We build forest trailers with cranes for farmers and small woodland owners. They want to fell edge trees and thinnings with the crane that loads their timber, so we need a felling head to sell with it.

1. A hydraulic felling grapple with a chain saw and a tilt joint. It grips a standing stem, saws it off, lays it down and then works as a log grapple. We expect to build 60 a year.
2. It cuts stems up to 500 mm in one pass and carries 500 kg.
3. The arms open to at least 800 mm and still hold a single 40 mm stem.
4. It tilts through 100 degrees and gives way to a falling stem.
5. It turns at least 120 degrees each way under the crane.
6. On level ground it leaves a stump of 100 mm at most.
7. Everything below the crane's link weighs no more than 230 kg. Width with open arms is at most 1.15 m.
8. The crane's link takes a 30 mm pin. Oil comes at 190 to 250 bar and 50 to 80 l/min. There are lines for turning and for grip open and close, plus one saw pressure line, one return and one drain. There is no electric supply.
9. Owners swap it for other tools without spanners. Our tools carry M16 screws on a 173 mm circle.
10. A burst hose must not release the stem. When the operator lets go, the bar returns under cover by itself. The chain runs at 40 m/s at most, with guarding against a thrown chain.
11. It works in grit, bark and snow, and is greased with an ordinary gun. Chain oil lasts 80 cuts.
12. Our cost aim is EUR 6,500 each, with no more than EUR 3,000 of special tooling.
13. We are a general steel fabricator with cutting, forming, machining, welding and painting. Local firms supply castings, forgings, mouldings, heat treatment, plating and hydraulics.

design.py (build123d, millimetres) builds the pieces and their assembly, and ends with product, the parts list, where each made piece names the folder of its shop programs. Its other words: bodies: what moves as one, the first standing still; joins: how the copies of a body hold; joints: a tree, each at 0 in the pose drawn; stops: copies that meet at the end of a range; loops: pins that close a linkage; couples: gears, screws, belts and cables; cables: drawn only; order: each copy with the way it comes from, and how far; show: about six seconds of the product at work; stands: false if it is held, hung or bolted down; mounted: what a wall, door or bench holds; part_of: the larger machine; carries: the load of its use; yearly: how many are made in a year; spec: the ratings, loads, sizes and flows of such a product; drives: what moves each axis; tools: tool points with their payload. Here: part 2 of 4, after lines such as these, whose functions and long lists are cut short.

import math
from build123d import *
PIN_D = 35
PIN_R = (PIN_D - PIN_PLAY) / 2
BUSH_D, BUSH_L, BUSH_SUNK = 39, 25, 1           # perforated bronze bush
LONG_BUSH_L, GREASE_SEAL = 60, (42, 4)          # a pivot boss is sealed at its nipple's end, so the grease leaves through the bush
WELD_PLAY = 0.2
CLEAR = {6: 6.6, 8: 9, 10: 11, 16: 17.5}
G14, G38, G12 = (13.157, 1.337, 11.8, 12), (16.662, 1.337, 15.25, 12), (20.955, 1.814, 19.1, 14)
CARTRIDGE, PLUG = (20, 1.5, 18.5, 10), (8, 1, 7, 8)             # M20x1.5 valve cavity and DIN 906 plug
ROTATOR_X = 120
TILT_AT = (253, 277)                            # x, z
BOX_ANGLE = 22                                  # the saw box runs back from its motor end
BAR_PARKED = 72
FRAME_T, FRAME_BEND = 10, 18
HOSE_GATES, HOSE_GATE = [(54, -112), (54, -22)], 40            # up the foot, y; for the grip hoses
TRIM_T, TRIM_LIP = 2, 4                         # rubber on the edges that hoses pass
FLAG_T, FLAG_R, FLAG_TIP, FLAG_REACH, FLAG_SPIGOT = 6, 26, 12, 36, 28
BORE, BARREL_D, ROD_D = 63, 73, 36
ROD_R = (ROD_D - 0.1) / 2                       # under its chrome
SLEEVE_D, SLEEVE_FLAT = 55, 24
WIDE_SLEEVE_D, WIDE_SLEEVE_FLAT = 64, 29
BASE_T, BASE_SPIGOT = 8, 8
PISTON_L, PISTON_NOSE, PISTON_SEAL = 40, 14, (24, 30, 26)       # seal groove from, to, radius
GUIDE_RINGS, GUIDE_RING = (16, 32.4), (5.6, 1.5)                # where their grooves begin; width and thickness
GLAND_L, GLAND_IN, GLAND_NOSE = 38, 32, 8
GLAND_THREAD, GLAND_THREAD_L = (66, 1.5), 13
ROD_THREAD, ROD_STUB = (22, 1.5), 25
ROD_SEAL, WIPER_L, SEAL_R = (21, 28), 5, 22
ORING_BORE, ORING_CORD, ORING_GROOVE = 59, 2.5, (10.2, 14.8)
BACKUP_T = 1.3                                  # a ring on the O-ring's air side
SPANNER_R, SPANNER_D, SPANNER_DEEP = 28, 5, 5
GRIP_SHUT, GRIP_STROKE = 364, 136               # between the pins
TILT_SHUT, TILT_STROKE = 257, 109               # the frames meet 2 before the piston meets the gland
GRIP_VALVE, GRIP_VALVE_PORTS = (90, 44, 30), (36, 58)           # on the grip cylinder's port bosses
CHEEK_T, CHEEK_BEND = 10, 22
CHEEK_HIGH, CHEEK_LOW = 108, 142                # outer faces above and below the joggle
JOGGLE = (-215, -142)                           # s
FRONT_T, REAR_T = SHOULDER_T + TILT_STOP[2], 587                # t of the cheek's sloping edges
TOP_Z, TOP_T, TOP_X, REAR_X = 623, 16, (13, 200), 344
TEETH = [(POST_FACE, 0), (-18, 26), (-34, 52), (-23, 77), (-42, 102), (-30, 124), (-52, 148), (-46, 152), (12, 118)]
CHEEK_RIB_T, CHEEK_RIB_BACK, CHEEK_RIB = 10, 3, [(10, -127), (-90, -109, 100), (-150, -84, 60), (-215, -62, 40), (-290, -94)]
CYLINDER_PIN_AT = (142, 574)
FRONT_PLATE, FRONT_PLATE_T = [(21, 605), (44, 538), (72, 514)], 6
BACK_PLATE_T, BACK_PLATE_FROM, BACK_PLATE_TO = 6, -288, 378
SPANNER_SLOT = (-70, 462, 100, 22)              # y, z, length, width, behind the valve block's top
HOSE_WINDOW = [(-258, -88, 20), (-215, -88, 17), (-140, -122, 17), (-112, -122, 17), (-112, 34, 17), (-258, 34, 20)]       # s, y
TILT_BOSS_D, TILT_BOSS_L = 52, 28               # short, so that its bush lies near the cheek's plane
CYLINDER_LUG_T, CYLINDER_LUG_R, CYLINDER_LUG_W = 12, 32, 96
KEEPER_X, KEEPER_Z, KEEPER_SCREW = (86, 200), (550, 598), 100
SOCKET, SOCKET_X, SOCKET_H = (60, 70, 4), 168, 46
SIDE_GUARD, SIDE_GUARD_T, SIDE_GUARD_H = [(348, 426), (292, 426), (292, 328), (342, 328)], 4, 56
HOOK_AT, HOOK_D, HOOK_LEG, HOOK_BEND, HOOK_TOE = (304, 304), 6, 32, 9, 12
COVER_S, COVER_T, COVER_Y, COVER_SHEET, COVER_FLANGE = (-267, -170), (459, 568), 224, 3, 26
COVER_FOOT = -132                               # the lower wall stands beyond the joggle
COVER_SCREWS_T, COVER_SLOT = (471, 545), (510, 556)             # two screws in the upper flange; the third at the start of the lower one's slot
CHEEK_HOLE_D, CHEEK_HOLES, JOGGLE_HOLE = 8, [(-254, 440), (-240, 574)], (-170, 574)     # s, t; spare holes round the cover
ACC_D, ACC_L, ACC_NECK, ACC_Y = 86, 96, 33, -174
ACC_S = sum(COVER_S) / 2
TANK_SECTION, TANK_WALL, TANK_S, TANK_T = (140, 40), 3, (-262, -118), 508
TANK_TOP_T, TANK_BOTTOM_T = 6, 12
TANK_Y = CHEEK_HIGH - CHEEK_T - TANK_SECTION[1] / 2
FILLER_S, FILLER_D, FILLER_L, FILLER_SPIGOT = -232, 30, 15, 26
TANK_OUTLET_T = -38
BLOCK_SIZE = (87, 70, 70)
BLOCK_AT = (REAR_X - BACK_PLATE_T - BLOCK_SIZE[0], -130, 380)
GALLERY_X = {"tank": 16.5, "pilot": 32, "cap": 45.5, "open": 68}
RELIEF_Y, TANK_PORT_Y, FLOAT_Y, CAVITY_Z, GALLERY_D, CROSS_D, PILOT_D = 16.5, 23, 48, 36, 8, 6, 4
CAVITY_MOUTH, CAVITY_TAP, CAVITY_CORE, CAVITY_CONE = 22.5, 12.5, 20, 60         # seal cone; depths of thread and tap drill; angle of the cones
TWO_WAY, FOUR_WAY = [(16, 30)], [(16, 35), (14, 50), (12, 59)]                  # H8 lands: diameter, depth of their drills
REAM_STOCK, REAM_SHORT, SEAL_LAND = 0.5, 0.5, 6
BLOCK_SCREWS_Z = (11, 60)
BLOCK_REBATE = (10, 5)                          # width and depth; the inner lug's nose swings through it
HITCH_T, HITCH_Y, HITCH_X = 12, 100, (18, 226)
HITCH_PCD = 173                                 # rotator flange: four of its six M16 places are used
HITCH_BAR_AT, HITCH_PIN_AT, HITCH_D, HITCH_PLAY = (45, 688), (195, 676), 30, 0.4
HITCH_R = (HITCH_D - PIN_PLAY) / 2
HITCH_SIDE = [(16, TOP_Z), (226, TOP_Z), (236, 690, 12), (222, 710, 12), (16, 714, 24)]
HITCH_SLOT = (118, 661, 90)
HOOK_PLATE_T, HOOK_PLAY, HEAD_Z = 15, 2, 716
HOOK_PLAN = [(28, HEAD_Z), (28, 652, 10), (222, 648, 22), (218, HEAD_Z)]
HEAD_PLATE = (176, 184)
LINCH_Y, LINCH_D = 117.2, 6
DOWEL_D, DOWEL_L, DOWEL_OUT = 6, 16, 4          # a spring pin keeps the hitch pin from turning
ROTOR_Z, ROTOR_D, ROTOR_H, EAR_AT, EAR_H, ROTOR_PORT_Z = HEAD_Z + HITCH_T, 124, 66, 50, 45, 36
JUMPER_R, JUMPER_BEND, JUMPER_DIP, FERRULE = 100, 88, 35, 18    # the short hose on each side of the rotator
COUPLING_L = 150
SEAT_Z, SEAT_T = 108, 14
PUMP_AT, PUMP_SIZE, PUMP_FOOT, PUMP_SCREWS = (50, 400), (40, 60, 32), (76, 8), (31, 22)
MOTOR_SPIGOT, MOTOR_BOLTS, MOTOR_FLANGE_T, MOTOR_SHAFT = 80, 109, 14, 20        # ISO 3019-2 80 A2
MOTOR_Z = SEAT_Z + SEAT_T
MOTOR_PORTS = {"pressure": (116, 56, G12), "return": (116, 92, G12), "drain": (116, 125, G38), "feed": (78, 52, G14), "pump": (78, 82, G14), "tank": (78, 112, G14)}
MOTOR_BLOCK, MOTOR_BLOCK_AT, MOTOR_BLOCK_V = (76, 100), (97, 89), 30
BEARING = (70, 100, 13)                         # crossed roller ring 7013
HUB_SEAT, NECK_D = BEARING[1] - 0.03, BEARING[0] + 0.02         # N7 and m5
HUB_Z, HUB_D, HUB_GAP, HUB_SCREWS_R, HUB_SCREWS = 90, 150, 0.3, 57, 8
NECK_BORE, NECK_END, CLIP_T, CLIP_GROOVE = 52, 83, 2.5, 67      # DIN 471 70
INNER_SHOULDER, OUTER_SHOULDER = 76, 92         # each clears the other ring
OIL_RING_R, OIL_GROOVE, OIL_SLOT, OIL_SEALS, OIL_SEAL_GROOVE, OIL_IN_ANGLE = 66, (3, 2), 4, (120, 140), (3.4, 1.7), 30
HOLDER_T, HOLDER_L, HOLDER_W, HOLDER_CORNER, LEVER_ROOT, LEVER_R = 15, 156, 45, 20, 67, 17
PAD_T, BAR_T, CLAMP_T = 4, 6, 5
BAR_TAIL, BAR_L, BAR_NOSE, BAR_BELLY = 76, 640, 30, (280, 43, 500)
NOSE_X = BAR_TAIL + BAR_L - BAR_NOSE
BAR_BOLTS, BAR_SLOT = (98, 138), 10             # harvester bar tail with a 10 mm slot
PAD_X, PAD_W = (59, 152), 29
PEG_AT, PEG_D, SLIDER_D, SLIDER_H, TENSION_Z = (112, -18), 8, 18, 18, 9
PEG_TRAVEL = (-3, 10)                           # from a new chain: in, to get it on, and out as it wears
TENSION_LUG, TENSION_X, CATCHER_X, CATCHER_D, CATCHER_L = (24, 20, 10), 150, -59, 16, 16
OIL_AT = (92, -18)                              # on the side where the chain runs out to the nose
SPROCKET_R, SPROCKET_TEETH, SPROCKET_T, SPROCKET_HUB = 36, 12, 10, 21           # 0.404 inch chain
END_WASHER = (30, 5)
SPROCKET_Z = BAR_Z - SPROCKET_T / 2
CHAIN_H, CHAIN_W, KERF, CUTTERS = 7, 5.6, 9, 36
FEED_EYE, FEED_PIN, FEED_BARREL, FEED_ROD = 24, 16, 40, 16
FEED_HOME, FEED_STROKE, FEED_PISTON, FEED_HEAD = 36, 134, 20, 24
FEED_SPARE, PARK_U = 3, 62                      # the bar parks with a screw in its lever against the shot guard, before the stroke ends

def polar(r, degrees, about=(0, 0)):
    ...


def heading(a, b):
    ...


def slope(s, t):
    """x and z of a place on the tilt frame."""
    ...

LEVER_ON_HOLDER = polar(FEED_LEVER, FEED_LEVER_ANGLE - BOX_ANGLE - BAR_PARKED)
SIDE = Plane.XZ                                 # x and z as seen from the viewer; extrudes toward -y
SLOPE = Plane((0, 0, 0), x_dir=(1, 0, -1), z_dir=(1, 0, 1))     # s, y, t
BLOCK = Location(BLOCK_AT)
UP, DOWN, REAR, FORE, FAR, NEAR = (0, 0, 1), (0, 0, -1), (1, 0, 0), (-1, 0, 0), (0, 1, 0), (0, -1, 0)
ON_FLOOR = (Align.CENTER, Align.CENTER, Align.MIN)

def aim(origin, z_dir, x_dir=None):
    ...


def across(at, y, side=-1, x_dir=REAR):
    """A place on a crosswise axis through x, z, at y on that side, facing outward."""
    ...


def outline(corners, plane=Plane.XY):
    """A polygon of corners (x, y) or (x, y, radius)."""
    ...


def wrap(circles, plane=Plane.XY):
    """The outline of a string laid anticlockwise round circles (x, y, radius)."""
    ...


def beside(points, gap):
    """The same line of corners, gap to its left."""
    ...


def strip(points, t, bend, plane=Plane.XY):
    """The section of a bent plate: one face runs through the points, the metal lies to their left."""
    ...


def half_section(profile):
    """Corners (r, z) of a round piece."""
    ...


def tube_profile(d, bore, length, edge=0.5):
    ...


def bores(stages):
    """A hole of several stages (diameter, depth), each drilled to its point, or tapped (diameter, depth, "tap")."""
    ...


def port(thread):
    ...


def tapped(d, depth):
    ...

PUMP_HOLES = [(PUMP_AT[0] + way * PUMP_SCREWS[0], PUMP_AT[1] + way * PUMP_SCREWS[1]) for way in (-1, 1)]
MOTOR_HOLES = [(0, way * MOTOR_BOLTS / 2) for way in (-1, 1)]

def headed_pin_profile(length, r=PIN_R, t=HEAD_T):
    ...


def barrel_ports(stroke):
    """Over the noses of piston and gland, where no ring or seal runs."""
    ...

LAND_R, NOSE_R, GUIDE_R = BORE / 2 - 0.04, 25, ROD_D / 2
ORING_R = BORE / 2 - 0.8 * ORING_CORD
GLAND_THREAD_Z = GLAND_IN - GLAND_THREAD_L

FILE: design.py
GLAND_PROFILE = [(GUIDE_R + 0.5, 0), (NOSE_R - 0.5, 0), (NOSE_R, 0.5), (NOSE_R, GLAND_NOSE), (LAND_R - 0.5, GLAND_NOSE), (LAND_R, GLAND_NOSE + 1), (LAND_R, ORING_GROOVE[0]),
                 (ORING_R, ORING_GROOVE[0]), (ORING_R, ORING_GROOVE[1]), (LAND_R, ORING_GROOVE[1]), (LAND_R, GLAND_THREAD_Z), (GLAND_THREAD[0] / 2, GLAND_THREAD_Z + 1.5),
                 (GLAND_THREAD[0] / 2, GLAND_IN - 3), (BORE / 2, GLAND_IN - 3), (BORE / 2, GLAND_IN), (BARREL_D / 2, GLAND_IN), (BARREL_D / 2, GLAND_L - 1), (BARREL_D / 2 - 1, GLAND_L),
                 (SEAL_R + 0.5, GLAND_L), (SEAL_R, GLAND_L - 0.5), (SEAL_R, GLAND_L - WIPER_L), (GUIDE_R, GLAND_L - WIPER_L), (GUIDE_R, ROD_SEAL[1]), (SEAL_R, ROD_SEAL[1]),
                 (SEAL_R, ROD_SEAL[0]), (GUIDE_R, ROD_SEAL[0]), (GUIDE_R, 0.5)]
SPANNER_HOLES = [(way * SPANNER_R, 0) for way in (-1, 1)]


def make_gland():
    with BuildPart() as gland:
        revolve(half_section(GLAND_PROFILE), Axis.Z)
        with Locations(*[(*at, GLAND_L) for at in SPANNER_HOLES]):
            add(bores([(SPANNER_D, SPANNER_DEEP)]), mode=Mode.SUBTRACT)
    return gland.part


PISTON_R, GUIDE_RING_R = BORE / 2 - 0.25, BORE / 2 - GUIDE_RING[1]              # it runs on its guide rings alone
PISTON_GROOVES = sorted([PISTON_SEAL, *[(z, z + GUIDE_RING[0], GUIDE_RING_R) for z in GUIDE_RINGS]])
PISTON_PROFILE = [(0, 0), (NOSE_R - 0.5, 0), (NOSE_R, 0.5), (NOSE_R, PISTON_NOSE), (PISTON_R - 0.5, PISTON_NOSE), (PISTON_R, PISTON_NOSE + 0.5),
                  *[corner for a, b, r in PISTON_GROOVES for corner in ((PISTON_R, a), (r, a), (r, b), (PISTON_R, b))], (PISTON_R, PISTON_L - 0.5), (PISTON_R - 0.5, PISTON_L), (0, PISTON_L)]
PISTON_SPANNER = [(-18, 0), (18, 0)]
PISTON_HOLE = [(ROD_THREAD[0], ROD_STUB + 2, "tap"), (ROD_THREAD[0] - ROD_THREAD[1], ROD_STUB + 5)]


def make_piston():
    with BuildPart() as piston:
        revolve(half_section(PISTON_PROFILE), Axis.Z)
        with Locations((0, 0, PISTON_L)):
            add(bores(PISTON_HOLE), mode=Mode.SUBTRACT)
        with Locations(*[aim((*at, 0), DOWN) for at in PISTON_SPANNER]):
            add(bores([(SPANNER_D, SPANNER_DEEP)]), mode=Mode.SUBTRACT)
    return piston.part


GRIP_ROD_L, TILT_ROD_L = (shut - flat - BASE_T - BASE_SPIGOT - PISTON_L - SLEEVE_FLAT for shut, flat in ((GRIP_SHUT, WIDE_SLEEVE_FLAT), (TILT_SHUT, SLEEVE_FLAT)))


def rod_profile(length):
    r, m = ROD_R, ROD_THREAD[0] / 2
    return [(0, -ROD_STUB), (m - 1.2, -ROD_STUB), (m, 1.2 - ROD_STUB), (m, -3), (m - 1.2, -3), (m - 1.2, 0), (r - 1, 0), (r, 3), (r, length - 4), (r - 4, length), (0, length)]


def make_grip_rod():
    with BuildPart() as rod:
        revolve(half_section(rod_profile(GRIP_ROD_L)), Axis.Z)
    return rod.part


def make_tilt_rod():
    with BuildPart() as rod:
        revolve(half_section(rod_profile(TILT_ROD_L)), Axis.Z)
    return rod.part


# ================================================================ tilt frame
CHEEK_LINE = [(-480, -CHEEK_HIGH), (JOGGLE[0], -CHEEK_HIGH), (JOGGLE[1], -CHEEK_LOW), (120, -CHEEK_LOW)]
CHEEK_PLAN = [(TOP_X[0], TOP_Z), (42, 535, 20), (*slope(-240, FRONT_T), 20), (*slope(-120, FRONT_T), 15), (206, 230, 45), (288, 228, 40), (REAR_X, 322, 20),
              (REAR_X, REAR_T * math.sqrt(2) - REAR_X, 10), (REAR_T * math.sqrt(2) - TOP_Z, TOP_Z, 10)]
COVER_LINE = [(COVER_FOOT + COVER_FLANGE, -CHEEK_LOW), (COVER_FOOT, -CHEEK_LOW), (COVER_S[1] - COVER_SHEET, -COVER_Y + COVER_SHEET),
              (COVER_S[0] + COVER_SHEET, -COVER_Y + COVER_SHEET), (COVER_S[0] + COVER_SHEET, -CHEEK_HIGH), (COVER_S[0] + COVER_SHEET - COVER_FLANGE, -CHEEK_HIGH)]
COVER_SCREWS = [*[across(slope(COVER_LINE[-1][0] + 10, t), CHEEK_HIGH + COVER_SHEET) for t in COVER_SCREWS_T],
                across(slope(COVER_LINE[0][0] - 10, COVER_SLOT[0]), CHEEK_LOW + COVER_SHEET, x_dir=SLOPE.z_dir)]
SEQUENCE_AT = (BLOCK_AT[0] + GALLERY_X["open"], BLOCK_AT[2] + CAVITY_Z)
HITCH_HOLES = [polar(HITCH_PCD / 2, 60 * k, (ROTATOR_X, 0)) for k in (1, 2, 4, 5)]
BLOCK_SCREWS = [aim((REAR_X, BLOCK_AT[1] + RELIEF_Y, BLOCK_AT[2] + z), REAR) for z in BLOCK_SCREWS_Z]
CHEEK_INSIDE = [(s, y, (CHEEK_BEND if turn > 0 else CHEEK_BEND + CHEEK_T) * bool(turn)) for s, y, turn in beside(CHEEK_LINE, CHEEK_T)]


def cheek():
    with BuildPart() as plate:
        extrude(strip(CHEEK_LINE, CHEEK_T, CHEEK_BEND, SLOPE.offset(250)), 400, dir=SLOPE.z_dir)
        extrude(outline(CHEEK_PLAN, SIDE), 200, both=True, mode=Mode.INTERSECT)
        with Locations(across(TILT_AT, CHEEK_LOW)):
            Hole((TILT_BOSS_D + WELD_PLAY) / 2, CHEEK_T)
        with Locations(across(CYLINDER_PIN_AT, CHEEK_HIGH)):
            Hole(PIN_D / 2, CHEEK_T)
    return plate.part


def make_right_cheek():
    with BuildPart() as plate:
        add(cheek())
        with Locations(across(SEQUENCE_AT, CHEEK_LOW)):
            Hole(14.5, CHEEK_T)
        with Locations(*COVER_SCREWS):
            Hole(4, COVER_SHEET + CHEEK_T)
        s, t = JOGGLE_HOLE
        lean = (CHEEK_LOW - CHEEK_HIGH) / (JOGGLE[1] - JOGGLE[0])
        with Locations(*[across(slope(*at), CHEEK_HIGH) for at in CHEEK_HOLES], Location(SLOPE) * aim((s, -CHEEK_HIGH - lean * (s - JOGGLE[0]), t), (-lean, -1, 0))):
            Hole(CHEEK_HOLE_D / 2, CHEEK_T + 1)
    return plate.part


def make_left_cheek():
    with BuildPart() as plate:
        add(cheek())
        mirror(about=Plane.XZ, mode=Mode.REPLACE)
        with Locations(across((KEEPER_SCREW, CYLINDER_PIN_AT[1]), CHEEK_HIGH, 1)):
            Hole(5, CHEEK_T)
        with Locations(across((SEQUENCE_AT[0], SEQUENCE_AT[1] - 15), CHEEK_LOW, 1)):
            Hole(10, CHEEK_T)
    return plate.part


def make_cheek_rib():
    with BuildPart() as rib:
        edge = [(CHEEK_RIB[-1][0], CHEEK_INSIDE[0][1]), *CHEEK_INSIDE[1:3], (CHEEK_RIB[0][0], CHEEK_INSIDE[3][1])]
        extrude(outline(edge + CHEEK_RIB), CHEEK_RIB_T / 2, both=True)
    return rib.part


def make_top_plate():
    """Its toothed front edge bears on the stem."""
    half = CHEEK_HIGH - CHEEK_T
    side = TEETH[1:] + [(TEETH[-1][0], half), (TOP_X[1], half)]
    with BuildPart() as plate:
        extrude(outline([TEETH[0]] + [(x, -y) for x, y in side] + side[::-1]), TOP_T, dir=UP)
        with Locations(*HITCH_HOLES):
            Hole(8)
    return plate.part


def make_front_plate():
    with BuildPart() as plate:
        extrude(strip(FRONT_PLATE, FRONT_PLATE_T, 12, SIDE), CHEEK_HIGH - CHEEK_T, both=True)
    return plate.part


def make_back_plate():
    with BuildPart() as plate:
        line = [(REAR_X, BACK_PLATE_TO), (REAR_X, REAR_T * math.sqrt(2) - REAR_X), slope(BACK_PLATE_FROM, REAR_T)]
        extrude(strip(line, BACK_PLATE_T, 6, SIDE), CHEEK_LOW, both=True)
        extrude(outline(CHEEK_INSIDE + [(s, -y, r) for s, y, r in CHEEK_INSIDE[::-1]], SLOPE.offset(400)), 250, dir=SLOPE.z_dir, mode=Mode.INTERSECT)
        extrude(outline(HOSE_WINDOW, SLOPE.offset(REAR_T)), BACK_PLATE_T, both=True, mode=Mode.SUBTRACT)
        with Locations(Location(SLOPE) * Pos(FILLER_S, TANK_Y, REAR_T)):
            Hole(FILLER_D / 2 + 1, BACK_PLATE_T)
        with Locations(*BLOCK_SCREWS):
            Hole(CLEAR[8] / 2, BACK_PLATE_T)
        with BuildSketch(Plane.YZ.offset(REAR_X)):
            with Locations(SPANNER_SLOT[:2]):
                SlotOverall(*SPANNER_SLOT[2:])
        extrude(amount=-BACK_PLATE_T, mode=Mode.SUBTRACT)
    return plate.part


TILT_BOSS_PROFILE = tube_profile(TILT_BOSS_D, BUSH_D, TILT_BOSS_L, 3)


def make_tilt_boss():
    """Its outer weld lies in the chamfer and is dressed flush, for the lug runs there."""
    with BuildPart() as housing:
        revolve(half_section(TILT_BOSS_PROFILE), Axis.Z)
    return housing.part


def make_cylinder_lug():
    """Hangs from the top plate, close beside the tilt cylinder's eye."""
    top = TOP_Z - TOP_T - CYLINDER_PIN_AT[1]
    with BuildPart() as lug:
        extrude(wrap([(0, 0, CYLINDER_LUG_R), (CYLINDER_LUG_W / 2, top, 0), (-CYLINDER_LUG_W / 2, top, 0)]), CYLINDER_LUG_T, dir=UP)
        Hole(PIN_D / 2)
    return lug.part


def make_keeper_plate():
    """The flag of the tilt cylinder's upper pin."""
    with BuildPart() as plate:
        with BuildSketch():
            with Locations((sum(KEEPER_X) / 2 - CYLINDER_PIN_AT[0], 0)):
                RectangleRounded(KEEPER_X[1] - KEEPER_X[0], KEEPER_Z[1] - KEEPER_Z[0], 4)
        extrude(amount=FLAG_T)
        Hole(FLAG_SPIGOT / 2)
        with Locations((KEEPER_SCREW - CYLINDER_PIN_AT[0], 0)):
            Hole(CLEAR[10] / 2)
    return plate.part


def box_tube(w, h, wall, length):
    with BuildPart() as tube:
        with BuildSketch():
            RectangleRounded(w, h, 2 * wall)
            RectangleRounded(w - 2 * wall, h - 2 * wall, wall, mode=Mode.SUBTRACT)
        extrude(amount=length)
    return tube.part


def make_parking_socket():
    return box_tube(*SOCKET, SOCKET_H)


def make_side_guard():
    with BuildPart() as guard:
        extrude(strip(SIDE_GUARD, SIDE_GUARD_T, SIDE_GUARD_T, SIDE), SIDE_GUARD_H, dir=FAR)
    return guard.part


def make_tie_hook():
    with BuildPart() as hook:
        with BuildLine():
            leg = Line((0, 0), (0, -HOOK_LEG))
            bend = JernArc(leg @ 1, leg % 1, HOOK_BEND, 90)
            PolarLine(bend @ 1, HOOK_TOE, 0)
        with BuildSketch(Plane.XZ):
            Circle(HOOK_D / 2)
        sweep()
    return hook.part


def make_accumulator_cover():
    with BuildPart() as cover:
        extrude(strip(COVER_LINE, COVER_SHEET, COVER_SHEET, SLOPE.offset(COVER_T[0])), COVER_T[1] - COVER_T[0], dir=SLOPE.z_dir)
        with Locations(*COVER_SCREWS[:2]):
            Hole(CLEAR[8] / 2, COVER_SHEET)
        with BuildSketch(Plane(COVER_SCREWS[2])):
            with Locations(((COVER_SLOT[1] - COVER_SLOT[0]) / 2, 0)):
                SlotCenterToCenter(COVER_SLOT[1] - COVER_SLOT[0], CLEAR[8])
        extrude(amount=-COVER_SHEET, mode=Mode.SUBTRACT)
    return cover.part


def make_cover_end():
    """One holds the accumulator by its neck; the other lets its gas valve out."""
    foot, lower, upper = COVER_LINE[1:4]
    with BuildPart() as end:
        edge = [(foot[0] - (foot[0] - lower[0]) * 0.05, foot[1] + (lower[1] - foot[1]) * 0.05), (*lower, COVER_SHEET), (*upper, COVER_SHEET), (upper[0], -CHEEK_HIGH - 6), (ACC_S, -CHEEK_HIGH - 6)]
        extrude(outline(edge), COVER_SHEET, dir=UP)
        with BuildSketch():
            SlotCenterPoint((ACC_S, -CHEEK_HIGH), (ACC_S, ACC_Y), ACC_NECK + 1)
        extrude(amount=COVER_SHEET, mode=Mode.SUBTRACT)
    return end.part


def make_oil_tank():
    with BuildPart() as tank:
        add(box_tube(*TANK_SECTION, TANK_WALL, TANK_S[1] - TANK_S[0]))
        with Locations(aim((TANK_SECTION[0] / 2, 0, FILLER_S - TANK_S[0]), REAR)):
            Hole(FILLER_SPIGOT / 2, TANK_WALL)
    return tank.part


def tank_end():
    with BuildSketch() as sketch:
        RectangleRounded(*TANK_SECTION, 2 * TANK_WALL)
    return sketch.sketch


def make_tank_top():
    with BuildPart() as end:
        extrude(tank_end(), TANK_TOP_T)
    return end.part


def make_tank_bottom():
    with BuildPart() as end:
        extrude(tank_end(), TANK_BOTTOM_T)
        with Locations((TANK_OUTLET_T, 0)):
            Hole(G14[0] / 2)
    return end.part


FILLER_PROFILE = [(0, -TANK_WALL), (FILLER_SPIGOT / 2 - 0.6, -TANK_WALL), (FILLER_SPIGOT / 2 - 0.1, 0.5 - TANK_WALL), (FILLER_SPIGOT / 2 - 0.1, 0), (FILLER_D / 2, 0),
                  (FILLER_D / 2, FILLER_L - 0.5), (FILLER_D / 2 - 0.5, FILLER_L), (0, FILLER_L)]
FILLER_HOLE = [(G12[0], FILLER_L + TANK_WALL + 4, "tap"), (G12[2], FILLER_L + TANK_WALL + 10)]


def make_filler_neck():
    with BuildPart() as neck:
        revolve(half_section(FILLER_PROFILE), Axis.Z)
        with Locations((0, 0, FILLER_L)):
            add(bores(FILLER_HOLE), mode=Mode.SUBTRACT)
    return neck.part


# The open line passes through the block, and past the noses of the sequence valve and the float valve. The sequence valve feeds the tilt
# cylinder's cap side; the relief valve and the float valve let that side out to the tank gallery, on which the rod side lies too.
BLOCK_CAVITIES = {
    "sequence": ((GALLERY_X["open"], 0, CAVITY_Z), NEAR, TWO_WAY, FLOAT_Y - 2),          # its lands, and how deep its nose is drilled on
    "relief": ((0, RELIEF_Y, CAVITY_Z), FORE, TWO_WAY, GALLERY_X["open"] - 4),
    "float": ((0, FLOAT_Y, CAVITY_Z), FORE, FOUR_WAY, GALLERY_X["open"] - 2),
}
BLOCK_PORTS = {
    "open in": ((GALLERY_X["open"], FLOAT_Y, BLOCK_SIZE[2]), UP, port(G38) + [(GALLERY_D, BLOCK_SIZE[2] / 2 + 2)]),
    "open out": ((GALLERY_X["open"], FLOAT_Y, 0), DOWN, port(G38) + [(GALLERY_D, BLOCK_SIZE[2] / 2 + 2)]),
    "tilt cap": ((GALLERY_X["cap"], RELIEF_Y, BLOCK_SIZE[2]), UP, port(G14) + [(CROSS_D, BLOCK_SIZE[2] - CAVITY_Z)]),
    "tilt rod": ((GALLERY_X["tank"], FLOAT_Y, BLOCK_SIZE[2]), UP, port(G14) + [(CROSS_D, BLOCK_SIZE[2] - CAVITY_Z)]),
    "tank": ((GALLERY_X["tank"], TANK_PORT_Y, 0), DOWN, port(G14) + [(CROSS_D, CAVITY_Z)]),
    "pilot": ((GALLERY_X["pilot"], FLOAT_Y, 0), DOWN, port(G14) + [(PILOT_D, CAVITY_Z)]),
    **{f"{name} plug": ((GALLERY_X[name], BLOCK_SIZE[1], CAVITY_Z), FAR, [(PLUG[0], PLUG[3] + 1.5, "tap"), (PLUG[2], PLUG[3] + 3), (CROSS_D, BLOCK_SIZE[1] - RELIEF_Y)]) for name in ("tank", "cap")},
    **{f"screw {z}": ((BLOCK_SIZE[0], RELIEF_Y, z), REAR, tapped(8, 14)) for z in BLOCK_SCREWS_Z},
}
CONE_RUN = 0.5 / math.tan(math.radians(CAVITY_CONE / 2))        # depth for each mm of diameter


def block_port(name, x_dir=None):
    return BLOCK * aim(*(BLOCK_PORTS | BLOCK_CAVITIES)[name][:2], x_dir)


def cavity_drills(lands):
    return [(CARTRIDGE[2], CAVITY_CORE)] + [(d - REAM_STOCK, depth) for d, depth in lands]


def cavity_cones(lands):
    """Diameter and depth at which each cone begins: the seal's at the mouth, then the lead-in of each land."""
    return [(CAVITY_MOUTH, 0)] + [(d - 0.5, depth + 0.15) for d, depth in cavity_drills(lands)[:-1]]


def cavity(lands, nose):
    """A cartridge's seat. Each land is smaller than the one before, so that no seal passes over a cross hole."""
    with BuildPart() as room:
        add(bores([(CARTRIDGE[0], CAVITY_TAP, "tap"), *cavity_drills(lands), (CROSS_D, nose)]))
        for (top, start), (d, end) in zip(cavity_cones(lands), [(CARTRIDGE[0], CAVITY_TAP + REAM_SHORT)] + lands):
            revolve(half_section([(0, -start), (top / 2, -start), (d / 2, -start - (top - d) * CONE_RUN), (d / 2, REAM_SHORT - end), (0, REAM_SHORT - end)]), Axis.Z)
    return room.part


def make_valve_block():
    with BuildPart() as block:
        Box(*BLOCK_SIZE, align=Align.MIN)
        with Locations((0, BLOCK_SIZE[1] - BLOCK_REBATE[0], 0)):
            Box(BLOCK_SIZE[0], *BLOCK_REBATE, align=Align.MIN, mode=Mode.SUBTRACT)
        for at, way, lands, nose in BLOCK_CAVITIES.values():
            with Locations(aim(at, way)):
                add(cavity(lands, nose), mode=Mode.SUBTRACT)
        for at, way, stages in BLOCK_PORTS.values():
            with Locations(aim(at, way)):
                add(bores(stages), mode=Mode.SUBTRACT)
    return block.part


# ================================================================ quick hitch
EARS = [(a * EAR_AT, b * EAR_AT) for a in (-1, 1) for b in (-1, 1)]
HITCH_OUT = HITCH_Y + HITCH_T


def make_hitch_base():
    with BuildPart() as base:
        with Locations((sum(HITCH_X) / 2, 0)):
            Box(HITCH_X[1] - HITCH_X[0], 2 * HITCH_Y, HITCH_T, align=ON_FLOOR)
        with Locations(*HITCH_HOLES):
            Hole(CLEAR[16] / 2)
    return base.part


def make_hitch_side():
    with BuildPart() as side:
        extrude(outline(HITCH_SIDE), HITCH_T, dir=UP)
        with Locations(HITCH_BAR_AT, HITCH_PIN_AT):
            Hole((HITCH_D + HITCH_PLAY) / 2)
        with BuildSketch():
            with Locations(HITCH_SLOT[:2]):
                SlotOverall(HITCH_SLOT[2], HITCH_T)
            with Locations(HITCH_PIN_AT):
                Rectangle(HITCH_D / 2 + DOWEL_OUT + 1, DOWEL_D + HITCH_PLAY, align=(Align.MIN, Align.CENTER))
        extrude(amount=HITCH_T, mode=Mode.SUBTRACT)
    return side.part


def make_hook_plate():
    with BuildPart() as plate:
        extrude(outline(HOOK_PLAN), HOOK_PLATE_T, dir=UP)
        with Locations(HITCH_PIN_AT):
            Hole((HITCH_D + HITCH_PLAY) / 2)
        with BuildSketch():
            SlotCenterPoint((HITCH_BAR_AT[0] - HITCH_D, HITCH_BAR_AT[1]), HITCH_BAR_AT, HITCH_D + HITCH_PLAY)
        extrude(amount=HOOK_PLATE_T, mode=Mode.SUBTRACT)
    return plate.part


def make_head_plate():
    with BuildPart() as plate:
        with BuildSketch():
            RectangleRounded(*HEAD_PLATE, 8)
        extrude(amount=HITCH_T)
        with Locations(*EARS):
            Hole(CLEAR[16] / 2)
    return plate.part


HITCH_BAR_PROFILE = [(0, -HITCH_OUT - 3), (HITCH_D / 2 - 2, -HITCH_OUT - 3), (HITCH_D / 2, -HITCH_OUT - 1), (HITCH_D / 2, HITCH_OUT + 1), (HITCH_D / 2 - 2, HITCH_OUT + 3), (0, HITCH_OUT + 3)]
HITCH_PIN_PROFILE = headed_pin_profile(HITCH_OUT + LINCH_Y + 10, HITCH_R)


def make_hitch_bar():
    with BuildPart() as bar:
        revolve(half_section(HITCH_BAR_PROFILE), Axis.Z)
    return bar.part


def make_hitch_pin():
    with BuildPart() as pin:
        revolve(half_section(HITCH_PIN_PROFILE), Axis.Z)
        with Locations(aim((0, 0, -HITCH_OUT - LINCH_Y), FAR)):
            Cylinder(LINCH_D / 2 + 0.25, 2 * HITCH_D, mode=Mode.SUBTRACT)
        with Locations(aim((HITCH_D / 2, 0, -HITCH_T / 2), REAR)):
            add(bores([(DOWEL_D, DOWEL_L - DOWEL_OUT + 1)]), mode=Mode.SUBTRACT)
    return pin.part


# ================================================================ saw unit
HUB_H = SEAT_Z - HUB_GAP - HUB_Z
HUB_PROFILE = [(HUB_SEAT / 2 + 0.5, 0), (HUB_D / 2 - 0.5, 0), (HUB_D / 2, 0.5), (HUB_D / 2, HUB_H - 0.5), (HUB_D / 2 - 0.5, HUB_H), (OUTER_SHOULDER / 2, HUB_H),
               (OUTER_SHOULDER / 2, BEARING[2]), (HUB_SEAT / 2, BEARING[2]), (HUB_SEAT / 2, 0.5)]
HUB_HOLES = [polar(HUB_SCREWS_R, (k + 0.5) * 360 / HUB_SCREWS) for k in range(HUB_SCREWS)]
HUB_HOLE = tapped(6, 11.5)
HUB_GROOVES = [(OIL_RING_R, *OIL_GROOVE), *[((bore + ORING_CORD) / 2, *OIL_SEAL_GROOVE) for bore in OIL_SEALS]]       # radius, width, depth
OIL_DOWN = (math.sqrt(OIL_RING_R**2 - OIL_AT[1]**2), OIL_AT[1])
PARK_SEAT, PARK_HOLE = Rot(0, 0, -BOX_ANGLE - BAR_PARKED) * aim((PARK_U, -LEVER_ROOT, HOLDER_T / 2), NEAR, REAR), tapped(8, 14)
SINK_D = 13.4                                   # ISO 10642 M6


def make_swing_hub():
    with BuildPart() as hub:
        revolve(half_section(HUB_PROFILE), Axis.Z)
        with Locations(*[aim((*at, 0), DOWN) for at in HUB_HOLES]):
            add(bores(HUB_HOLE), mode=Mode.SUBTRACT)
        for r, width, depth in HUB_GROOVES:
            with BuildSketch(Plane.XY.offset(HUB_H)):
                Circle(r + width / 2)
                Circle(r - width / 2, mode=Mode.SUBTRACT)
            extrude(amount=-depth, mode=Mode.SUBTRACT)
        with Locations(OIL_DOWN):
            Hole(OIL_GROOVE[0] / 2)
    return hub.part


def along_travel(at, width, way=1):
    """A slot for what moves with the bar as it is tensioned; in the bar itself it runs the other way."""
    with BuildSketch() as slot:
        with Locations((at[0] + way * sum(PEG_TRAVEL) / 2, at[1])):
            SlotCenterToCenter(PEG_TRAVEL[1] - PEG_TRAVEL[0], width)
    return slot.sketch


def holder_blank():
    """The holder as it is cut and drilled."""
    with BuildPart() as holder:
        with BuildSketch():
            Circle(HUB_D / 2)
            add(wrap([(0, 0, LEVER_ROOT), (*LEVER_ON_HOLDER, LEVER_R)]))
            add(outline([(0, -HOLDER_W), (HOLDER_L, -HOLDER_W, HOLDER_CORNER), (HOLDER_L, HOLDER_W, HOLDER_CORNER), (0, HOLDER_W)]))
            add(along_travel(PEG_AT, PEG_D + 3), mode=Mode.SUBTRACT)
        extrude(amount=HOLDER_T)
        Hole(OUTER_SHOULDER / 2)
        with Locations(*[(x, 0) for x in BAR_BOLTS]):
            Hole(5)
        with Locations(LEVER_ON_HOLDER):
            Hole(6)
        with Locations((CATCHER_X, 0)):
            Hole(4)
    return holder.part


def make_bar_holder():
    """Clamps the bearing in the hub, carries the bar on its tongue and the feed cylinder on its lever. The pad closes its oil groove."""
    with BuildPart() as holder:
        add(holder_blank())
        with Locations(*[aim((*at, 0), DOWN) for at in HUB_HOLES]):
            CounterSinkHole(CLEAR[6] / 2, SINK_D / 2, HOLDER_T, 90)
        with BuildSketch():
            with Locations(((OIL_DOWN[0] + OIL_AT[0]) / 2, OIL_AT[1])):
                SlotCenterToCenter(OIL_AT[0] - OIL_DOWN[0], OIL_SLOT)
        extrude(amount=OIL_GROOVE[1], mode=Mode.SUBTRACT)
        with Locations(OIL_DOWN):
            Hole(OIL_GROOVE[0] / 2)
        with Locations(PARK_SEAT):
            add(bores(PARK_HOLE), mode=Mode.SUBTRACT)
    return holder.part


def make_tension_lug():
    with BuildPart() as lug:
        Box(*TENSION_LUG, align=(Align.CENTER, Align.MIN, Align.MIN))
        with Locations((0, TENSION_Z)):
            Hole(CLEAR[8] / 2)
    return lug.part


def bar_plate(start):
    with BuildSketch() as sketch:
        with Locations(((start + PAD_X[1]) / 2, 0)):
            RectangleRounded(PAD_X[1] - start, 2 * PAD_W, 6)
        with Locations(*[(x, 0) for x in BAR_BOLTS]):
            Circle(CLEAR[10] / 2, mode=Mode.SUBTRACT)
    return sketch.sketch


def make_bar_pad():
    """Keeps the chain clear of the holder, and passes the oil on."""
    with BuildPart() as pad:
        extrude(bar_plate(PAD_X[0]), PAD_T)
        with Locations(OIL_AT):
            Hole(2.5)
        extrude(along_travel(PEG_AT, PEG_D + 1), PAD_T, mode=Mode.SUBTRACT)
    return pad.part


def make_bar_clamp():
    with BuildPart() as clamp:
        extrude(bar_plate(BAR_TAIL), CLAMP_T)
    return clamp.part


PEG_L = HOLDER_T + PAD_T + BAR_T - 1
SLIDER_PROFILE = [(0, -PEG_L), (PEG_D / 2 - 0.6, -PEG_L), (PEG_D / 2 - 0.1, 0.5 - PEG_L), (PEG_D / 2 - 0.1, 0), (SLIDER_D / 2, 0), (SLIDER_D / 2, SLIDER_H - 0.5),
                  (SLIDER_D / 2 - 0.5, SLIDER_H), (0, SLIDER_H)]
CATCHER_PROFILE = tube_profile(CATCHER_D, CLEAR[8], CATCHER_L)


def make_sprocket_washer():
    with BuildPart() as washer:
        Cylinder(END_WASHER[0] / 2, END_WASHER[1], align=ON_FLOOR)
        Hole(CLEAR[8] / 2)
    return washer.part


def make_tension_slider():
    with BuildPart() as slider:
        revolve(half_section(SLIDER_PROFILE), Axis.Z)
        with Locations(aim((0, 0, TENSION_Z), REAR)):
            Cylinder(4, 2 * SLIDER_D, mode=Mode.SUBTRACT)
    return slider.part


def make_chain_catcher():
    with BuildPart() as catcher:
        revolve(half_section(CATCHER_PROFILE), Axis.Z)
    return catcher.part


# ================================================================ bought parts, by their outsides
HEX = {6: (10, 4), 8: (13, 5.3), 10: (16, 6.4), 16: (24, 10)}
CAP = {10: (16, 8), 12: (24, 8)}    # head, key
BUTTON = {8: (14, 4.4, 5), 10: (17.5, 5.5, 6)}


def hexagon(af, z=0):
    with BuildSketch(Plane.XY.offset(z)) as sketch:
        RegularPolygon(af / 2, 6, major_radius=False)
    return sketch.sketch


def shank(d, length):
    return [(0, -length), (d / 2 - 0.6, -length), (d / 2, 0.6 - length), (d / 2, 0)]


def make_hex_screw(d, length):
    af, k = HEX[d]
    with BuildPart() as screw:
        extrude(hexagon(af), k)
        revolve(half_section([(0, 0), (af, 0), (af / 2, k), (0, k)]), Axis.Z, mode=Mode.INTERSECT)
        revolve(half_section(shank(d, length) + [(0, 0)]), Axis.Z)
    return screw.part


def make_cap_screw(d, length):
    head, key = CAP[d]
    with BuildPart() as screw:
        revolve(half_section(shank(d, length) + [(head / 2, 0), (head / 2, 0.9 * d), (head / 2 - 0.1 * d, d), (0, d)]), Axis.Z)
        extrude(hexagon(key, d), -0.55 * d, mode=Mode.SUBTRACT)
    return screw.part


def make_button_screw(d, length):
    head, k, key = BUTTON[d]
    with BuildPart() as screw:
        revolve(half_section(shank(d, length) + [(head / 2, 0), (head / 2, 0.5 * k, 0.4 * k), (0.22 * head, k), (0, k)]), Axis.Z)
        extrude(hexagon(key, k), -0.6 * k, mode=Mode.SUBTRACT)
    return screw.part


def make_countersunk_screw(length):
    with BuildPart() as screw:
        revolve(half_section(shank(6, length)[:3] + [(3, 3 - SINK_D / 2), (SINK_D / 2, 0), (0, 0)]), Axis.Z)
        extrude(hexagon(4), -2.6, mode=Mode.SUBTRACT)
    return screw.part


def make_shoulder_screw(shoulder, thread):
    head, key = CAP[12]
    with BuildPart() as screw:
        r = FEED_PIN / 2 - 0.03
        revolve(half_section(shank(12, shoulder + thread)[:3] + [(6, -shoulder), (r, -shoulder), (r, 0), (head / 2, 0), (head / 2, 10), (head / 2 - 1, 11), (0, 11)]), Axis.Z)
        extrude(hexagon(key, 11), -6, mode=Mode.SUBTRACT)
    return screw.part


def make_lock_nut():
    with BuildPart() as nut:
        extrude(hexagon(24), 14.8)
        revolve(half_section([(0, 14.8), (11.3, 14.8), (11.3, 18), (9.6, 19.6), (0, 19.6)]), Axis.Z)
        Hole(8)
    return nut.part


def turned(profile):
    with BuildPart() as part:
        revolve(half_section(profile), Axis.Z)
    return part.part


def ring(bore, d, length):
    with BuildPart() as part:
        Cylinder(d / 2, length, align=ON_FLOOR)
        Hole(bore / 2)
    return part.part


def make_spring_pin():
    """As it sits in its hole; free, it is 0.5 larger."""
    with BuildPart() as pin:
        revolve(half_section(tube_profile(DOWEL_D + 0.09, DOWEL_D - 2.4, DOWEL_L, 0.4)), Axis.Z)
        Box(DOWEL_D, 0.6, DOWEL_L, align=(Align.MIN, Align.CENTER, Align.MIN), mode=Mode.SUBTRACT)
    return pin.part


def make_thin_nut():
    with BuildPart() as nut:
        extrude(hexagon(HEX[8][0]), 4)
        Hole(4)
    return nut.part


def make_set_screw(d, length):
    with BuildPart() as screw:
        revolve(half_section(shank(d, length) + [(0, 0)]), Axis.Z)
        extrude(hexagon(d / 2), -0.6 * d, mode=Mode.SUBTRACT)
    return screw.part


def make_flange_screw():
    with BuildPart() as screw:
        extrude(hexagon(10), 6.6)
        revolve(half_section(shank(6, 10) + [(7.1, 0), (7.1, 1.1), (4.8, 2), (0, 2)]), Axis.Z)
    return screw.part

def make_window_trim():
    """A rubber channel round the hose window; the plate lies below z = 0."""
    def window(grow, z):
        corners = beside([c[:2] for c in HOSE_WINDOW[-1:] + HOSE_WINDOW + HOSE_WINDOW[:1]], -grow)[1:-1]
        return outline([(s, y, r + math.copysign(1, turn) * grow) for (s, y, turn), (*_, r) in zip(corners, HOSE_WINDOW)], Plane.XY.offset(z))

    with BuildPart() as trim:
        extrude(window(0, 0), BACK_PLATE_T, dir=DOWN)
        for z in (0, -BACK_PLATE_T - TRIM_T):
            extrude(window(TRIM_LIP, z), TRIM_T, dir=UP)
        extrude(window(-TRIM_T, 0), 2 * BACK_PLATE_T, both=True, mode=Mode.SUBTRACT)
    return trim.part


def make_grommet():
    r, lip, low = HOSE_GATE / 2, HOSE_GATE / 2 + TRIM_LIP, -FRAME_T - TRIM_T
    with BuildPart() as grommet:
        revolve(half_section([(r - TRIM_T, low, 1), (lip, low), (lip, -FRAME_T), (r, -FRAME_T), (r, 0), (lip, 0), (lip, TRIM_T), (r - TRIM_T, TRIM_T, 1)]), Axis.Z)
    return grommet.part


def make_bush(bore=PIN_D, d=BUSH_D, length=BUSH_L):
    with BuildPart() as bush:
        revolve(half_section(tube_profile(d + 0.06, bore, length)), Axis.Z)
    return bush.part


def make_grease_seal():
    """Its lip looks inward, toward +z."""
    r, length = GREASE_SEAL[0] / 2 + 0.04, GREASE_SEAL[1]
    with BuildPart() as seal:
        revolve(half_section([(PIN_R + 1, 0), (r, 0), (r, length), (r - 1.2, length), (r - 1.2, 1.5), (PIN_R + 0.8, length - 0.5), (PIN_R - 0.3, length - 1)]), Axis.Z)
    return seal.part


def make_grease_nipple():
    with BuildPart() as nipple:
        extrude(hexagon(7), 3)
        revolve(half_section(shank(6, 5.4) + [(2.4, 3), (2.4, 5.5), (3.2, 7), (2.2, 9.5), (0, 9.5)]), Axis.Z)
    return nipple.part


def make_angled_nipple():
    """Its head leans 45 degrees toward +x."""
    with BuildPart() as nipple:
        extrude(hexagon(9), 9)
        revolve(half_section(shank(6, 5.5) + [(0, 0)]), Axis.Z)
        with Locations(Location((0, 0, 6), (0, 45, 0))):
            add(turned([(0, 0), (2.4, 0), (2.4, 10), (3.2, 11.5), (2.2, 14), (0, 14)]))
    return nipple.part


def make_o_ring(bore):
    with BuildPart() as seal:
        Torus((bore + ORING_CORD) / 2, ORING_CORD / 2)
    return seal.part


def make_backup_ring():
    """Split on the slant, so that it closes the gap all round."""
    with BuildPart() as band:
        Cylinder(BORE / 2, BACKUP_T, align=ON_FLOOR)
        Hole(ORING_R)
        with Locations(Location((BORE / 2, 0, BACKUP_T / 2), (60, 0, 0))):
            Box(10, 0.2, 10, mode=Mode.SUBTRACT)
    return band.part


def make_guide_ring():
    with BuildPart() as band:
        Cylinder(BORE / 2 - 0.03, GUIDE_RING[0] - 0.2, align=ON_FLOOR)
        Hole(GUIDE_RING_R)
        Box(BORE, 2, BORE, align=(Align.MIN, Align.CENTER, Align.CENTER), mode=Mode.SUBTRACT)
    return band.part


def make_piston_seal():
    """Seals are drawn free: their lips stand into what they press on."""
    r, length = BORE / 2, PISTON_SEAL[1] - PISTON_SEAL[0] - 0.2
    with BuildPart() as seal:
        revolve(half_section([(PISTON_SEAL[2], 0), (r - 0.3, 0), (r + 0.8, 1.5), (r + 0.8, length - 1.5), (r - 0.3, length), (PISTON_SEAL[2], length)]), Axis.Z)
    return seal.part


def make_rod_seal():
    length = ROD_SEAL[1] - ROD_SEAL[0] - 0.2
    with BuildPart() as seal:
        revolve(half_section([(ROD_R, 0), (ROD_R + 1.2, 0), (ROD_R + 2, 2), (SEAL_R - 1.2, 0), (SEAL_R, 0), (SEAL_R, length), (ROD_R, length), (ROD_R - 0.7, length - 2), (ROD_R - 0.7, 1)]), Axis.Z)
    return seal.part


def make_wiper():
    r = ROD_R
    with BuildPart() as wiper:
        revolve(half_section([(r + 1, 0), (SEAL_R + 0.045, 0), (SEAL_R + 0.045, WIPER_L), (r + 2, WIPER_L), (r + 0.6, WIPER_L + 2), (r, WIPER_L + 2), (r, WIPER_L - 1)]), Axis.Z)
    return wiper.part


# hose ends: across flats, hose's diameter, length from the port's face
HOSE_END = {G14: (17, 11, 34), G38: (22, 15, 40), G12: (27, 22, 52)}
ELBOW_H, CRIMP = 20, 1


def make_hose_end(thread):
    af, hose, length = HOSE_END[thread]
    with BuildPart() as end:
        extrude(hexagon(af), 0.35 * length)
        revolve(half_section(shank(thread[0], thread[3]) + [(hose / 2, 0), (hose / 2, 0.45 * length), (hose / 2 + 2, 0.45 * length), (hose / 2 + 2, length), (0, length)]), Axis.Z)
        Hole(hose / 4)
        with Locations((0, 0, length)):
            Hole((hose - CRIMP) / 2, FERRULE)
    return end.part


def make_jumper():
    """It leaves its hose end along z and bends toward +x."""
    d = HOSE_END[G38][1]
    with BuildPart() as hose:
        with BuildLine(Plane.XZ):
            Line((0, -FERRULE), (0, 0))
            JernArc((0, 0), (0, 1), JUMPER_R, -JUMPER_BEND)
            PolarLine(polar(JUMPER_R, 180 - JUMPER_BEND, (JUMPER_R, 0)), FERRULE, 90 - JUMPER_BEND)
        with BuildSketch(Plane.XY.offset(-FERRULE)):
            Circle(d / 2)
            Circle(d / 3, mode=Mode.SUBTRACT)
        sweep()
    return hose.part


def make_hose_elbow(thread, size):
    """A banjo for a port of one thread, on the hose that goes with another."""
    (af, eye, _), (_, hose, length) = HOSE_END[thread], HOSE_END[size]
    with BuildPart() as end:
        extrude(hexagon(af), 8)
        revolve(half_section(shank(thread[0], thread[3]) + [(eye / 2 + 1, 0), (eye / 2 + 1, ELBOW_H + eye / 2 + 1, 4), (0, ELBOW_H + eye / 2 + 1)]), Axis.Z)
        with Locations(aim((0, 0, ELBOW_H), REAR)):
            Cylinder(hose / 2 - 1, length, align=ON_FLOOR)
        with Locations(aim((length, 0, ELBOW_H), FORE)):
            Cylinder(hose / 2 + 2, 0.55 * length, align=ON_FLOOR)
            Cylinder(hose / 4, length, align=ON_FLOOR, mode=Mode.SUBTRACT)
        with Locations((0, 0, ELBOW_H + 1)):
            Cylinder(hose / 4 + 0.3, ELBOW_H + 1 + thread[3], align=(Align.CENTER, Align.CENTER, Align.MAX), mode=Mode.SUBTRACT)
    return end.part


OIL_ELBOW = (8, 18)                             # height and reach of its push-in socket


def make_oil_elbow():
    with BuildPart() as elbow:
        extrude(hexagon(10), 13)
        revolve(half_section(shank(6, 6) + [(0, 0)]), Axis.Z)
        with Locations(aim((0, 0, OIL_ELBOW[0]), REAR)):
            Cylinder(3.5, OIL_ELBOW[1], align=ON_FLOOR)
            Cylinder(1.5, OIL_ELBOW[1], align=ON_FLOOR, mode=Mode.SUBTRACT)
        with Locations((0, 0, OIL_ELBOW[0] + 2)):
            Hole(1.7, OIL_ELBOW[0] + 8)
    return elbow.part


def make_coupling(thread):
    """Both halves, each crimped on its hose."""
    r = HOSE_END[thread][1] / 2
    steps = [(3.5, 0), (3.5, 26), (1.5, 26), (1.5, 50), (7, 50), (7, 84), (4, 86), (4, 100), (1.5, 100), (1.5, 124), (3.5, 124), (3.5, COUPLING_L)]
    with BuildPart() as coupling:
        revolve(half_section([(0, 0), *[(r + wall, z) for wall, z in steps], (0, COUPLING_L)]), Axis.Z)
        for z in (32, 104):
            extrude(hexagon(2 * r + 9, z), 12)
        Cylinder(r - CRIMP / 2, COUPLING_L, align=ON_FLOOR, mode=Mode.SUBTRACT)
    return coupling.part


def make_cartridge(lands, head, orifice=CROSS_D):
    """A screw-in valve, so long outside the block. It seals on each land, and is necked at the ports between them."""
    nose = shank(CARTRIDGE[0], CARTRIDGE[3])[1:]
    for (top, start), (d, end) in zip(cavity_cones(lands)[1:], lands):
        seal = start + (top - d) * CONE_RUN
        nose = [(d / 2 - 0.05, -seal - SEAL_LAND), (d / 2 - 0.05, -seal), (d / 2 - 2, -seal), (d / 2 - 2, nose[0][1])] + nose
    with BuildPart() as valve:
        revolve(half_section([(0, nose[0][1]), *nose, (0, 0)]), Axis.Z)
        extrude(hexagon(24), min(head, 22))
        with Locations(aim((0, 0, nose[0][1]), DOWN)):
            Hole(orifice / 2, SEAL_LAND)
        if head > 22:
            extrude(hexagon(17, 22), 8)
            Cylinder(5, head, align=ON_FLOOR)
            extrude(hexagon(5, head), -5, mode=Mode.SUBTRACT)
    return valve.part


GRIP_PORT_SPAN = barrel_ports(GRIP_STROKE)[1] - barrel_ports(GRIP_STROKE)[0]
GRIP_VALVE_MOUTHS = [((x, way[1] * GRIP_VALVE[1] / 2, GRIP_VALVE[2] / 2), way) for x, way in zip(GRIP_VALVE_PORTS, (FAR, NEAR))]       # close, open


def make_grip_valve():
    """Its body sits on the cap side's port, and a steel pipe leads to the eye on the rod side's."""
    length, width, h = GRIP_VALVE
    with BuildPart() as valve:
        with Locations((length / 2 - 16, 0)):
            Box(length, width, h, align=ON_FLOOR)
        with Locations(aim((0, 0, h / 2), REAR)):
            Cylinder(6, GRIP_PORT_SPAN, align=ON_FLOOR)
        with Locations((GRIP_PORT_SPAN, 0)):
            Cylinder(14, h, align=ON_FLOOR)
        with Locations((0, 0), (GRIP_PORT_SPAN, 0)):
            Hole(G38[0] / 2 + 0.2)
        with Locations(*[aim(*mouth) for mouth in GRIP_VALVE_MOUTHS]):
            add(bores(port(G38)), mode=Mode.SUBTRACT)
    return valve.part


def make_banjo_bolt():
    length = GRIP_VALVE[2] + G38[3]
    with BuildPart() as bolt:
        extrude(hexagon(22), 7)
        revolve(half_section(shank(G38[0], length) + [(0, 0)]), Axis.Z)
        with Locations(aim((0, 0, -length), DOWN)):
            Hole(4.5, length - 8)
        with Locations(aim((0, 0, -GRIP_VALVE[2] / 2), REAR)):
            Cylinder(3, 2 * G38[0], mode=Mode.SUBTRACT)
    return bolt.part


TEE_ARM = 26


def make_fill_tee():
    """The hose leaves toward +x. Through the capped coupling on top, the return circuit is bled, filled and gauged."""
    with BuildPart() as tee:
        revolve(half_section(shank(G14[0], G14[3]) + [(0, 0)]), Axis.Z)
        extrude(hexagon(19), ELBOW_H - 10)
        with Locations((TEE_ARM, 0, ELBOW_H)):
            Box(TEE_ARM + 10, 20, 20, align=(Align.MAX, Align.CENTER, Align.CENTER))
        extrude(hexagon(17, ELBOW_H + 10), 7)
        revolve(half_section([(0, ELBOW_H + 17), (10, ELBOW_H + 17), (10, ELBOW_H + 33, 2), (0, ELBOW_H + 33)]), Axis.Z)
        with Locations(aim((TEE_ARM, 0, ELBOW_H), REAR)):
            add(bores(port(G14) + [(5, TEE_ARM)]), mode=Mode.SUBTRACT)
        with Locations((0, 0, ELBOW_H + 4)):
            Hole(2.2, ELBOW_H + 4 + G14[3])
    return tee.part


ACC_NECK_L = 18


def make_accumulator():
    """Its shoulder is at z = 0, the oil port above and the gas valve below."""
    r, neck = ACC_D / 2, ACC_NECK / 2
    with BuildPart() as accumulator:
        revolve(half_section([(0, -ACC_L - 34), (12, -ACC_L - 34, 3), (12, -ACC_L), (r, -ACC_L, 28), (r, -4, 20), (neck + 5, -4), (neck + 5, 0), (neck, 0), (neck, ACC_NECK_L), (0, ACC_NECK_L)]), Axis.Z)
        with Locations((0, 0, ACC_NECK_L)):
            add(bores(port(G14)), mode=Mode.SUBTRACT)
    return accumulator.part


def make_neck_nut():
    with BuildPart() as nut:
        extrude(hexagon(41), 10)
        Hole(ACC_NECK / 2)
    return nut.part


def make_filler_cap():
    with BuildPart() as cap:
        revolve(half_section(shank(G12[0], G12[3]) + [(15, 0), (15, 2), (0, 2)]), Axis.Z)
        extrude(hexagon(24, 2), 6)
    return cap.part


PUMP_PORTS = {name: ((way[0] * PUMP_SIZE[0] / 2, v, 20), way) for name, way, v in (("drive", NEAR, -PUMP_SIZE[1] / 2), ("pilot", REAR, -5), ("suction", FAR, PUMP_SIZE[1] / 2))}
PUMP_OUTLET = (-8, 0, PUMP_SIZE[2])


def make_oil_pump():
    """Saw pressure passes through it, from the drive port to the pilot port."""
    with BuildPart() as pump:
        Box(PUMP_FOOT[0], PUMP_SIZE[1], PUMP_FOOT[1], align=ON_FLOOR)
        Box(*PUMP_SIZE, align=ON_FLOOR)
        with Locations(*[aim(*mouth) for mouth in PUMP_PORTS.values()]):
            add(bores(port(G14)), mode=Mode.SUBTRACT)
        with Locations(PUMP_OUTLET):
            add(bores(tapped(6, 8)), mode=Mode.SUBTRACT)
        with Locations(*[(u - PUMP_AT[0], v - PUMP_AT[1]) for u, v in PUMP_HOLES]):
            Hole(CLEAR[6] / 2)
    return pump.part


def make_motor_case():
    """Bent-axis piston motor; its flange's face is z = 0 and it leans toward +x."""
    with BuildPart() as case:
        extrude(wrap([(0, -MOTOR_BOLTS / 2, 12), (0, 0, 48), (0, MOTOR_BOLTS / 2, 12), (0, 0, 48)]), MOTOR_FLANGE_T, dir=UP)
        revolve(half_section([(0, -7), (MOTOR_SPIGOT / 2 - 0.5, -7), (MOTOR_SPIGOT / 2 - 0.02, -6), (MOTOR_SPIGOT / 2 - 0.02, 0), (42, 0), (42, 76, 22), (0, 76)]), Axis.Z)
        with Locations(Location((0, 0, 50), (0, 40, 0))):
            Cylinder(37, 78, align=ON_FLOOR)
        with BuildSketch(Plane.XZ):
            with Locations(MOTOR_BLOCK_AT):
                RectangleRounded(*MOTOR_BLOCK, 6)
        extrude(amount=MOTOR_BLOCK_V, both=True)
        with Locations(*MOTOR_HOLES):
            Hole(CLEAR[10] / 2)
        with Locations((0, 0, 30)):
            Cylinder(12.55, 40, align=(Align.CENTER, Align.CENTER, Align.MAX), mode=Mode.SUBTRACT)
        for u, z, thread in MOTOR_PORTS.values():
            with Locations(aim((u, MOTOR_BLOCK_V, z), FAR)):
                add(bores(port(thread)), mode=Mode.SUBTRACT)
    return case.part


SHAFT_END, SHAFT_SHOULDER = SPROCKET_Z + 1 - MOTOR_Z, SPROCKET_Z + SPROCKET_HUB - MOTOR_Z
KEY, KEY_L = 6, 16                              # DIN 6885


def make_motor_shaft():
    r = MOTOR_SHAFT / 2 - 0.01
    with BuildPart() as shaft:
        revolve(half_section([(0, SHAFT_END), (r - 0.5, SHAFT_END), (r, SHAFT_END + 1), (r, SHAFT_SHOULDER), (12.5, SHAFT_SHOULDER), (12.5, 29.9), (0, 29.9)]), Axis.Z)
        with Locations((MOTOR_SHAFT / 2 - 3.5, 0, SHAFT_END + 2)):
            Box(KEY, KEY, KEY_L, align=(Align.MIN, Align.CENTER, Align.MIN), mode=Mode.SUBTRACT)
        with Locations(aim((0, 0, SHAFT_END), DOWN)):
            add(bores(tapped(8, 16)), mode=Mode.SUBTRACT)
    return shaft.part


def make_key():
    with BuildPart() as key:
        Box(KEY, KEY, KEY_L, align=(Align.MIN, Align.CENTER, Align.MIN))
    return key.part


def make_sprocket():
    with BuildPart() as sprocket:
        Cylinder(SPROCKET_R, SPROCKET_T, align=ON_FLOOR)
        Cylinder(18, SPROCKET_HUB, align=ON_FLOOR)
        with Locations((0, 0, SPROCKET_T / 2)):
            with PolarLocations(SPROCKET_R, SPROCKET_TEETH):
                Box(16, 12, 2.2, mode=Mode.SUBTRACT)
        Hole(MOTOR_SHAFT / 2)
        Box(MOTOR_SHAFT / 2 + 2.8, KEY, 60, align=(Align.MIN, Align.CENTER, Align.CENTER), mode=Mode.SUBTRACT)
    return sprocket.part


def chain_line(grow):
    x, half, r = BAR_BELLY
    return [(0, 0, SPROCKET_R + grow), (x, r - half, r + grow), (NOSE_X, 0, BAR_NOSE + 0.3 + grow), (x, half - r, r + grow)]


def chain_sketch(grow):
    """Inside the chain, grown by so much: sprocket, the bar's two bellies, nose."""
    (x0, _, r0), (x1, y1, r1), (x2, _, r2) = chain_line(grow)[:3]
    first = heading((x0, 0), (x1, y1)) - math.degrees(math.acos((r0 - r1) / math.hypot(x1 - x0, y1)))
    second = heading((x1, y1), (x2, 0)) - math.degrees(math.acos((r1 - r2) / math.hypot(x2 - x1, y1)))
    with BuildSketch() as sketch:
        with BuildLine():
            CenterArc((x0, 0), r0, 180, (first - 180) % 360)
            Line(polar(r0, first, (x0, 0)), polar(r1, first, (x1, y1)))
            CenterArc((x1, y1), r1, first, second - first)
            Line(polar(r1, second, (x1, y1)), polar(r2, second, (x2, 0)))
            CenterArc((x2, 0), r2, second, -second)
            mirror(about=Plane.XZ)
        make_face()
    return sketch.sketch


def make_saw_bar():
    with BuildPart() as bar:
        extrude(chain_sketch(-0.3), BAR_T / 2, both=True)
        Box(2 * BAR_TAIL, 100, BAR_T, mode=Mode.SUBTRACT)
        with BuildSketch():
            SlotCenterPoint((BAR_TAIL, 0), (BAR_BOLTS[1] - PEG_TRAVEL[0], 0), BAR_SLOT + 0.2)
            with Locations(PEG_AT, (PEG_AT[0], -PEG_AT[1])):
                Circle(PEG_D / 2)
            add(along_travel(OIL_AT, 3, -1))
        extrude(amount=BAR_T, both=True, mode=Mode.SUBTRACT)
        with Locations((NOSE_X, 0)):
            Cylinder(BAR_NOSE + 2, 2.2, mode=Mode.SUBTRACT)
            Cylinder(11.97, 2.2)
    return bar.part


def make_nose_wheel():
    return ring(24, 2 * BAR_NOSE + 0.6, 2)


def make_saw_chain():
    """Left and right cutters in turn, each behind its depth gauge."""
    # one band, without the drive links that run in the bar's groove
    track = chain_sketch(CHAIN_H - 1).face().outer_wire()
    cutter = [(-12, 0), (6, 0), (1, 3), (3, 7), (-11, 5.5)]
    gauge = [(8, -1.5), (16, -1.5), (12, 6), (9, 6)]
    with BuildPart() as chain:
        extrude(chain_sketch(CHAIN_H), CHAIN_W / 2, both=True)
        for side in (1, -1):
            spots = [(track.position_at(k / CUTTERS), track.tangent_at(k / CUTTERS)) for k in range(side > 0, CUTTERS, 2)]
            spots = [(p, way if way.cross(p - Vector(NOSE_X / 2, 0)).Z < 0 else -way) for p, way in spots]
            with BuildSketch(Plane.XY.offset(side * KERF / 2)):
                with Locations(*[Location(p, heading((0, 0), (way.X, way.Y))) for p, way in spots]):
                    Polygon([(x, -y) for x, y in cutter[::-1]], align=None)
                    Polygon([(x, -y) for x, y in gauge[::-1]], align=None)
            extrude(amount=-side * KERF / 2)
        extrude(chain_sketch(0), KERF, both=True, mode=Mode.SUBTRACT)
    return chain.part


def make_inner_ring():
    return ring(BEARING[0], 83.9, BEARING[2])


def make_outer_ring():
    return ring(84, BEARING[1], BEARING[2])


def make_circlip():
    with BuildPart() as clip:
        Cylinder(40, CLIP_T, align=ON_FLOOR)
        Hole(CLIP_GROOVE / 2)
        Box(100, 10, 10, align=(Align.MIN, Align.CENTER, Align.CENTER), mode=Mode.SUBTRACT)
        with Locations(polar(37, 14), polar(37, -14)):
            Hole(1.5)
    return clip.part


FEED_PORT_Z, FEED_PIPE_Z = 46, 24
FEED_END = FEED_HOME + FEED_PISTON + FEED_STROKE
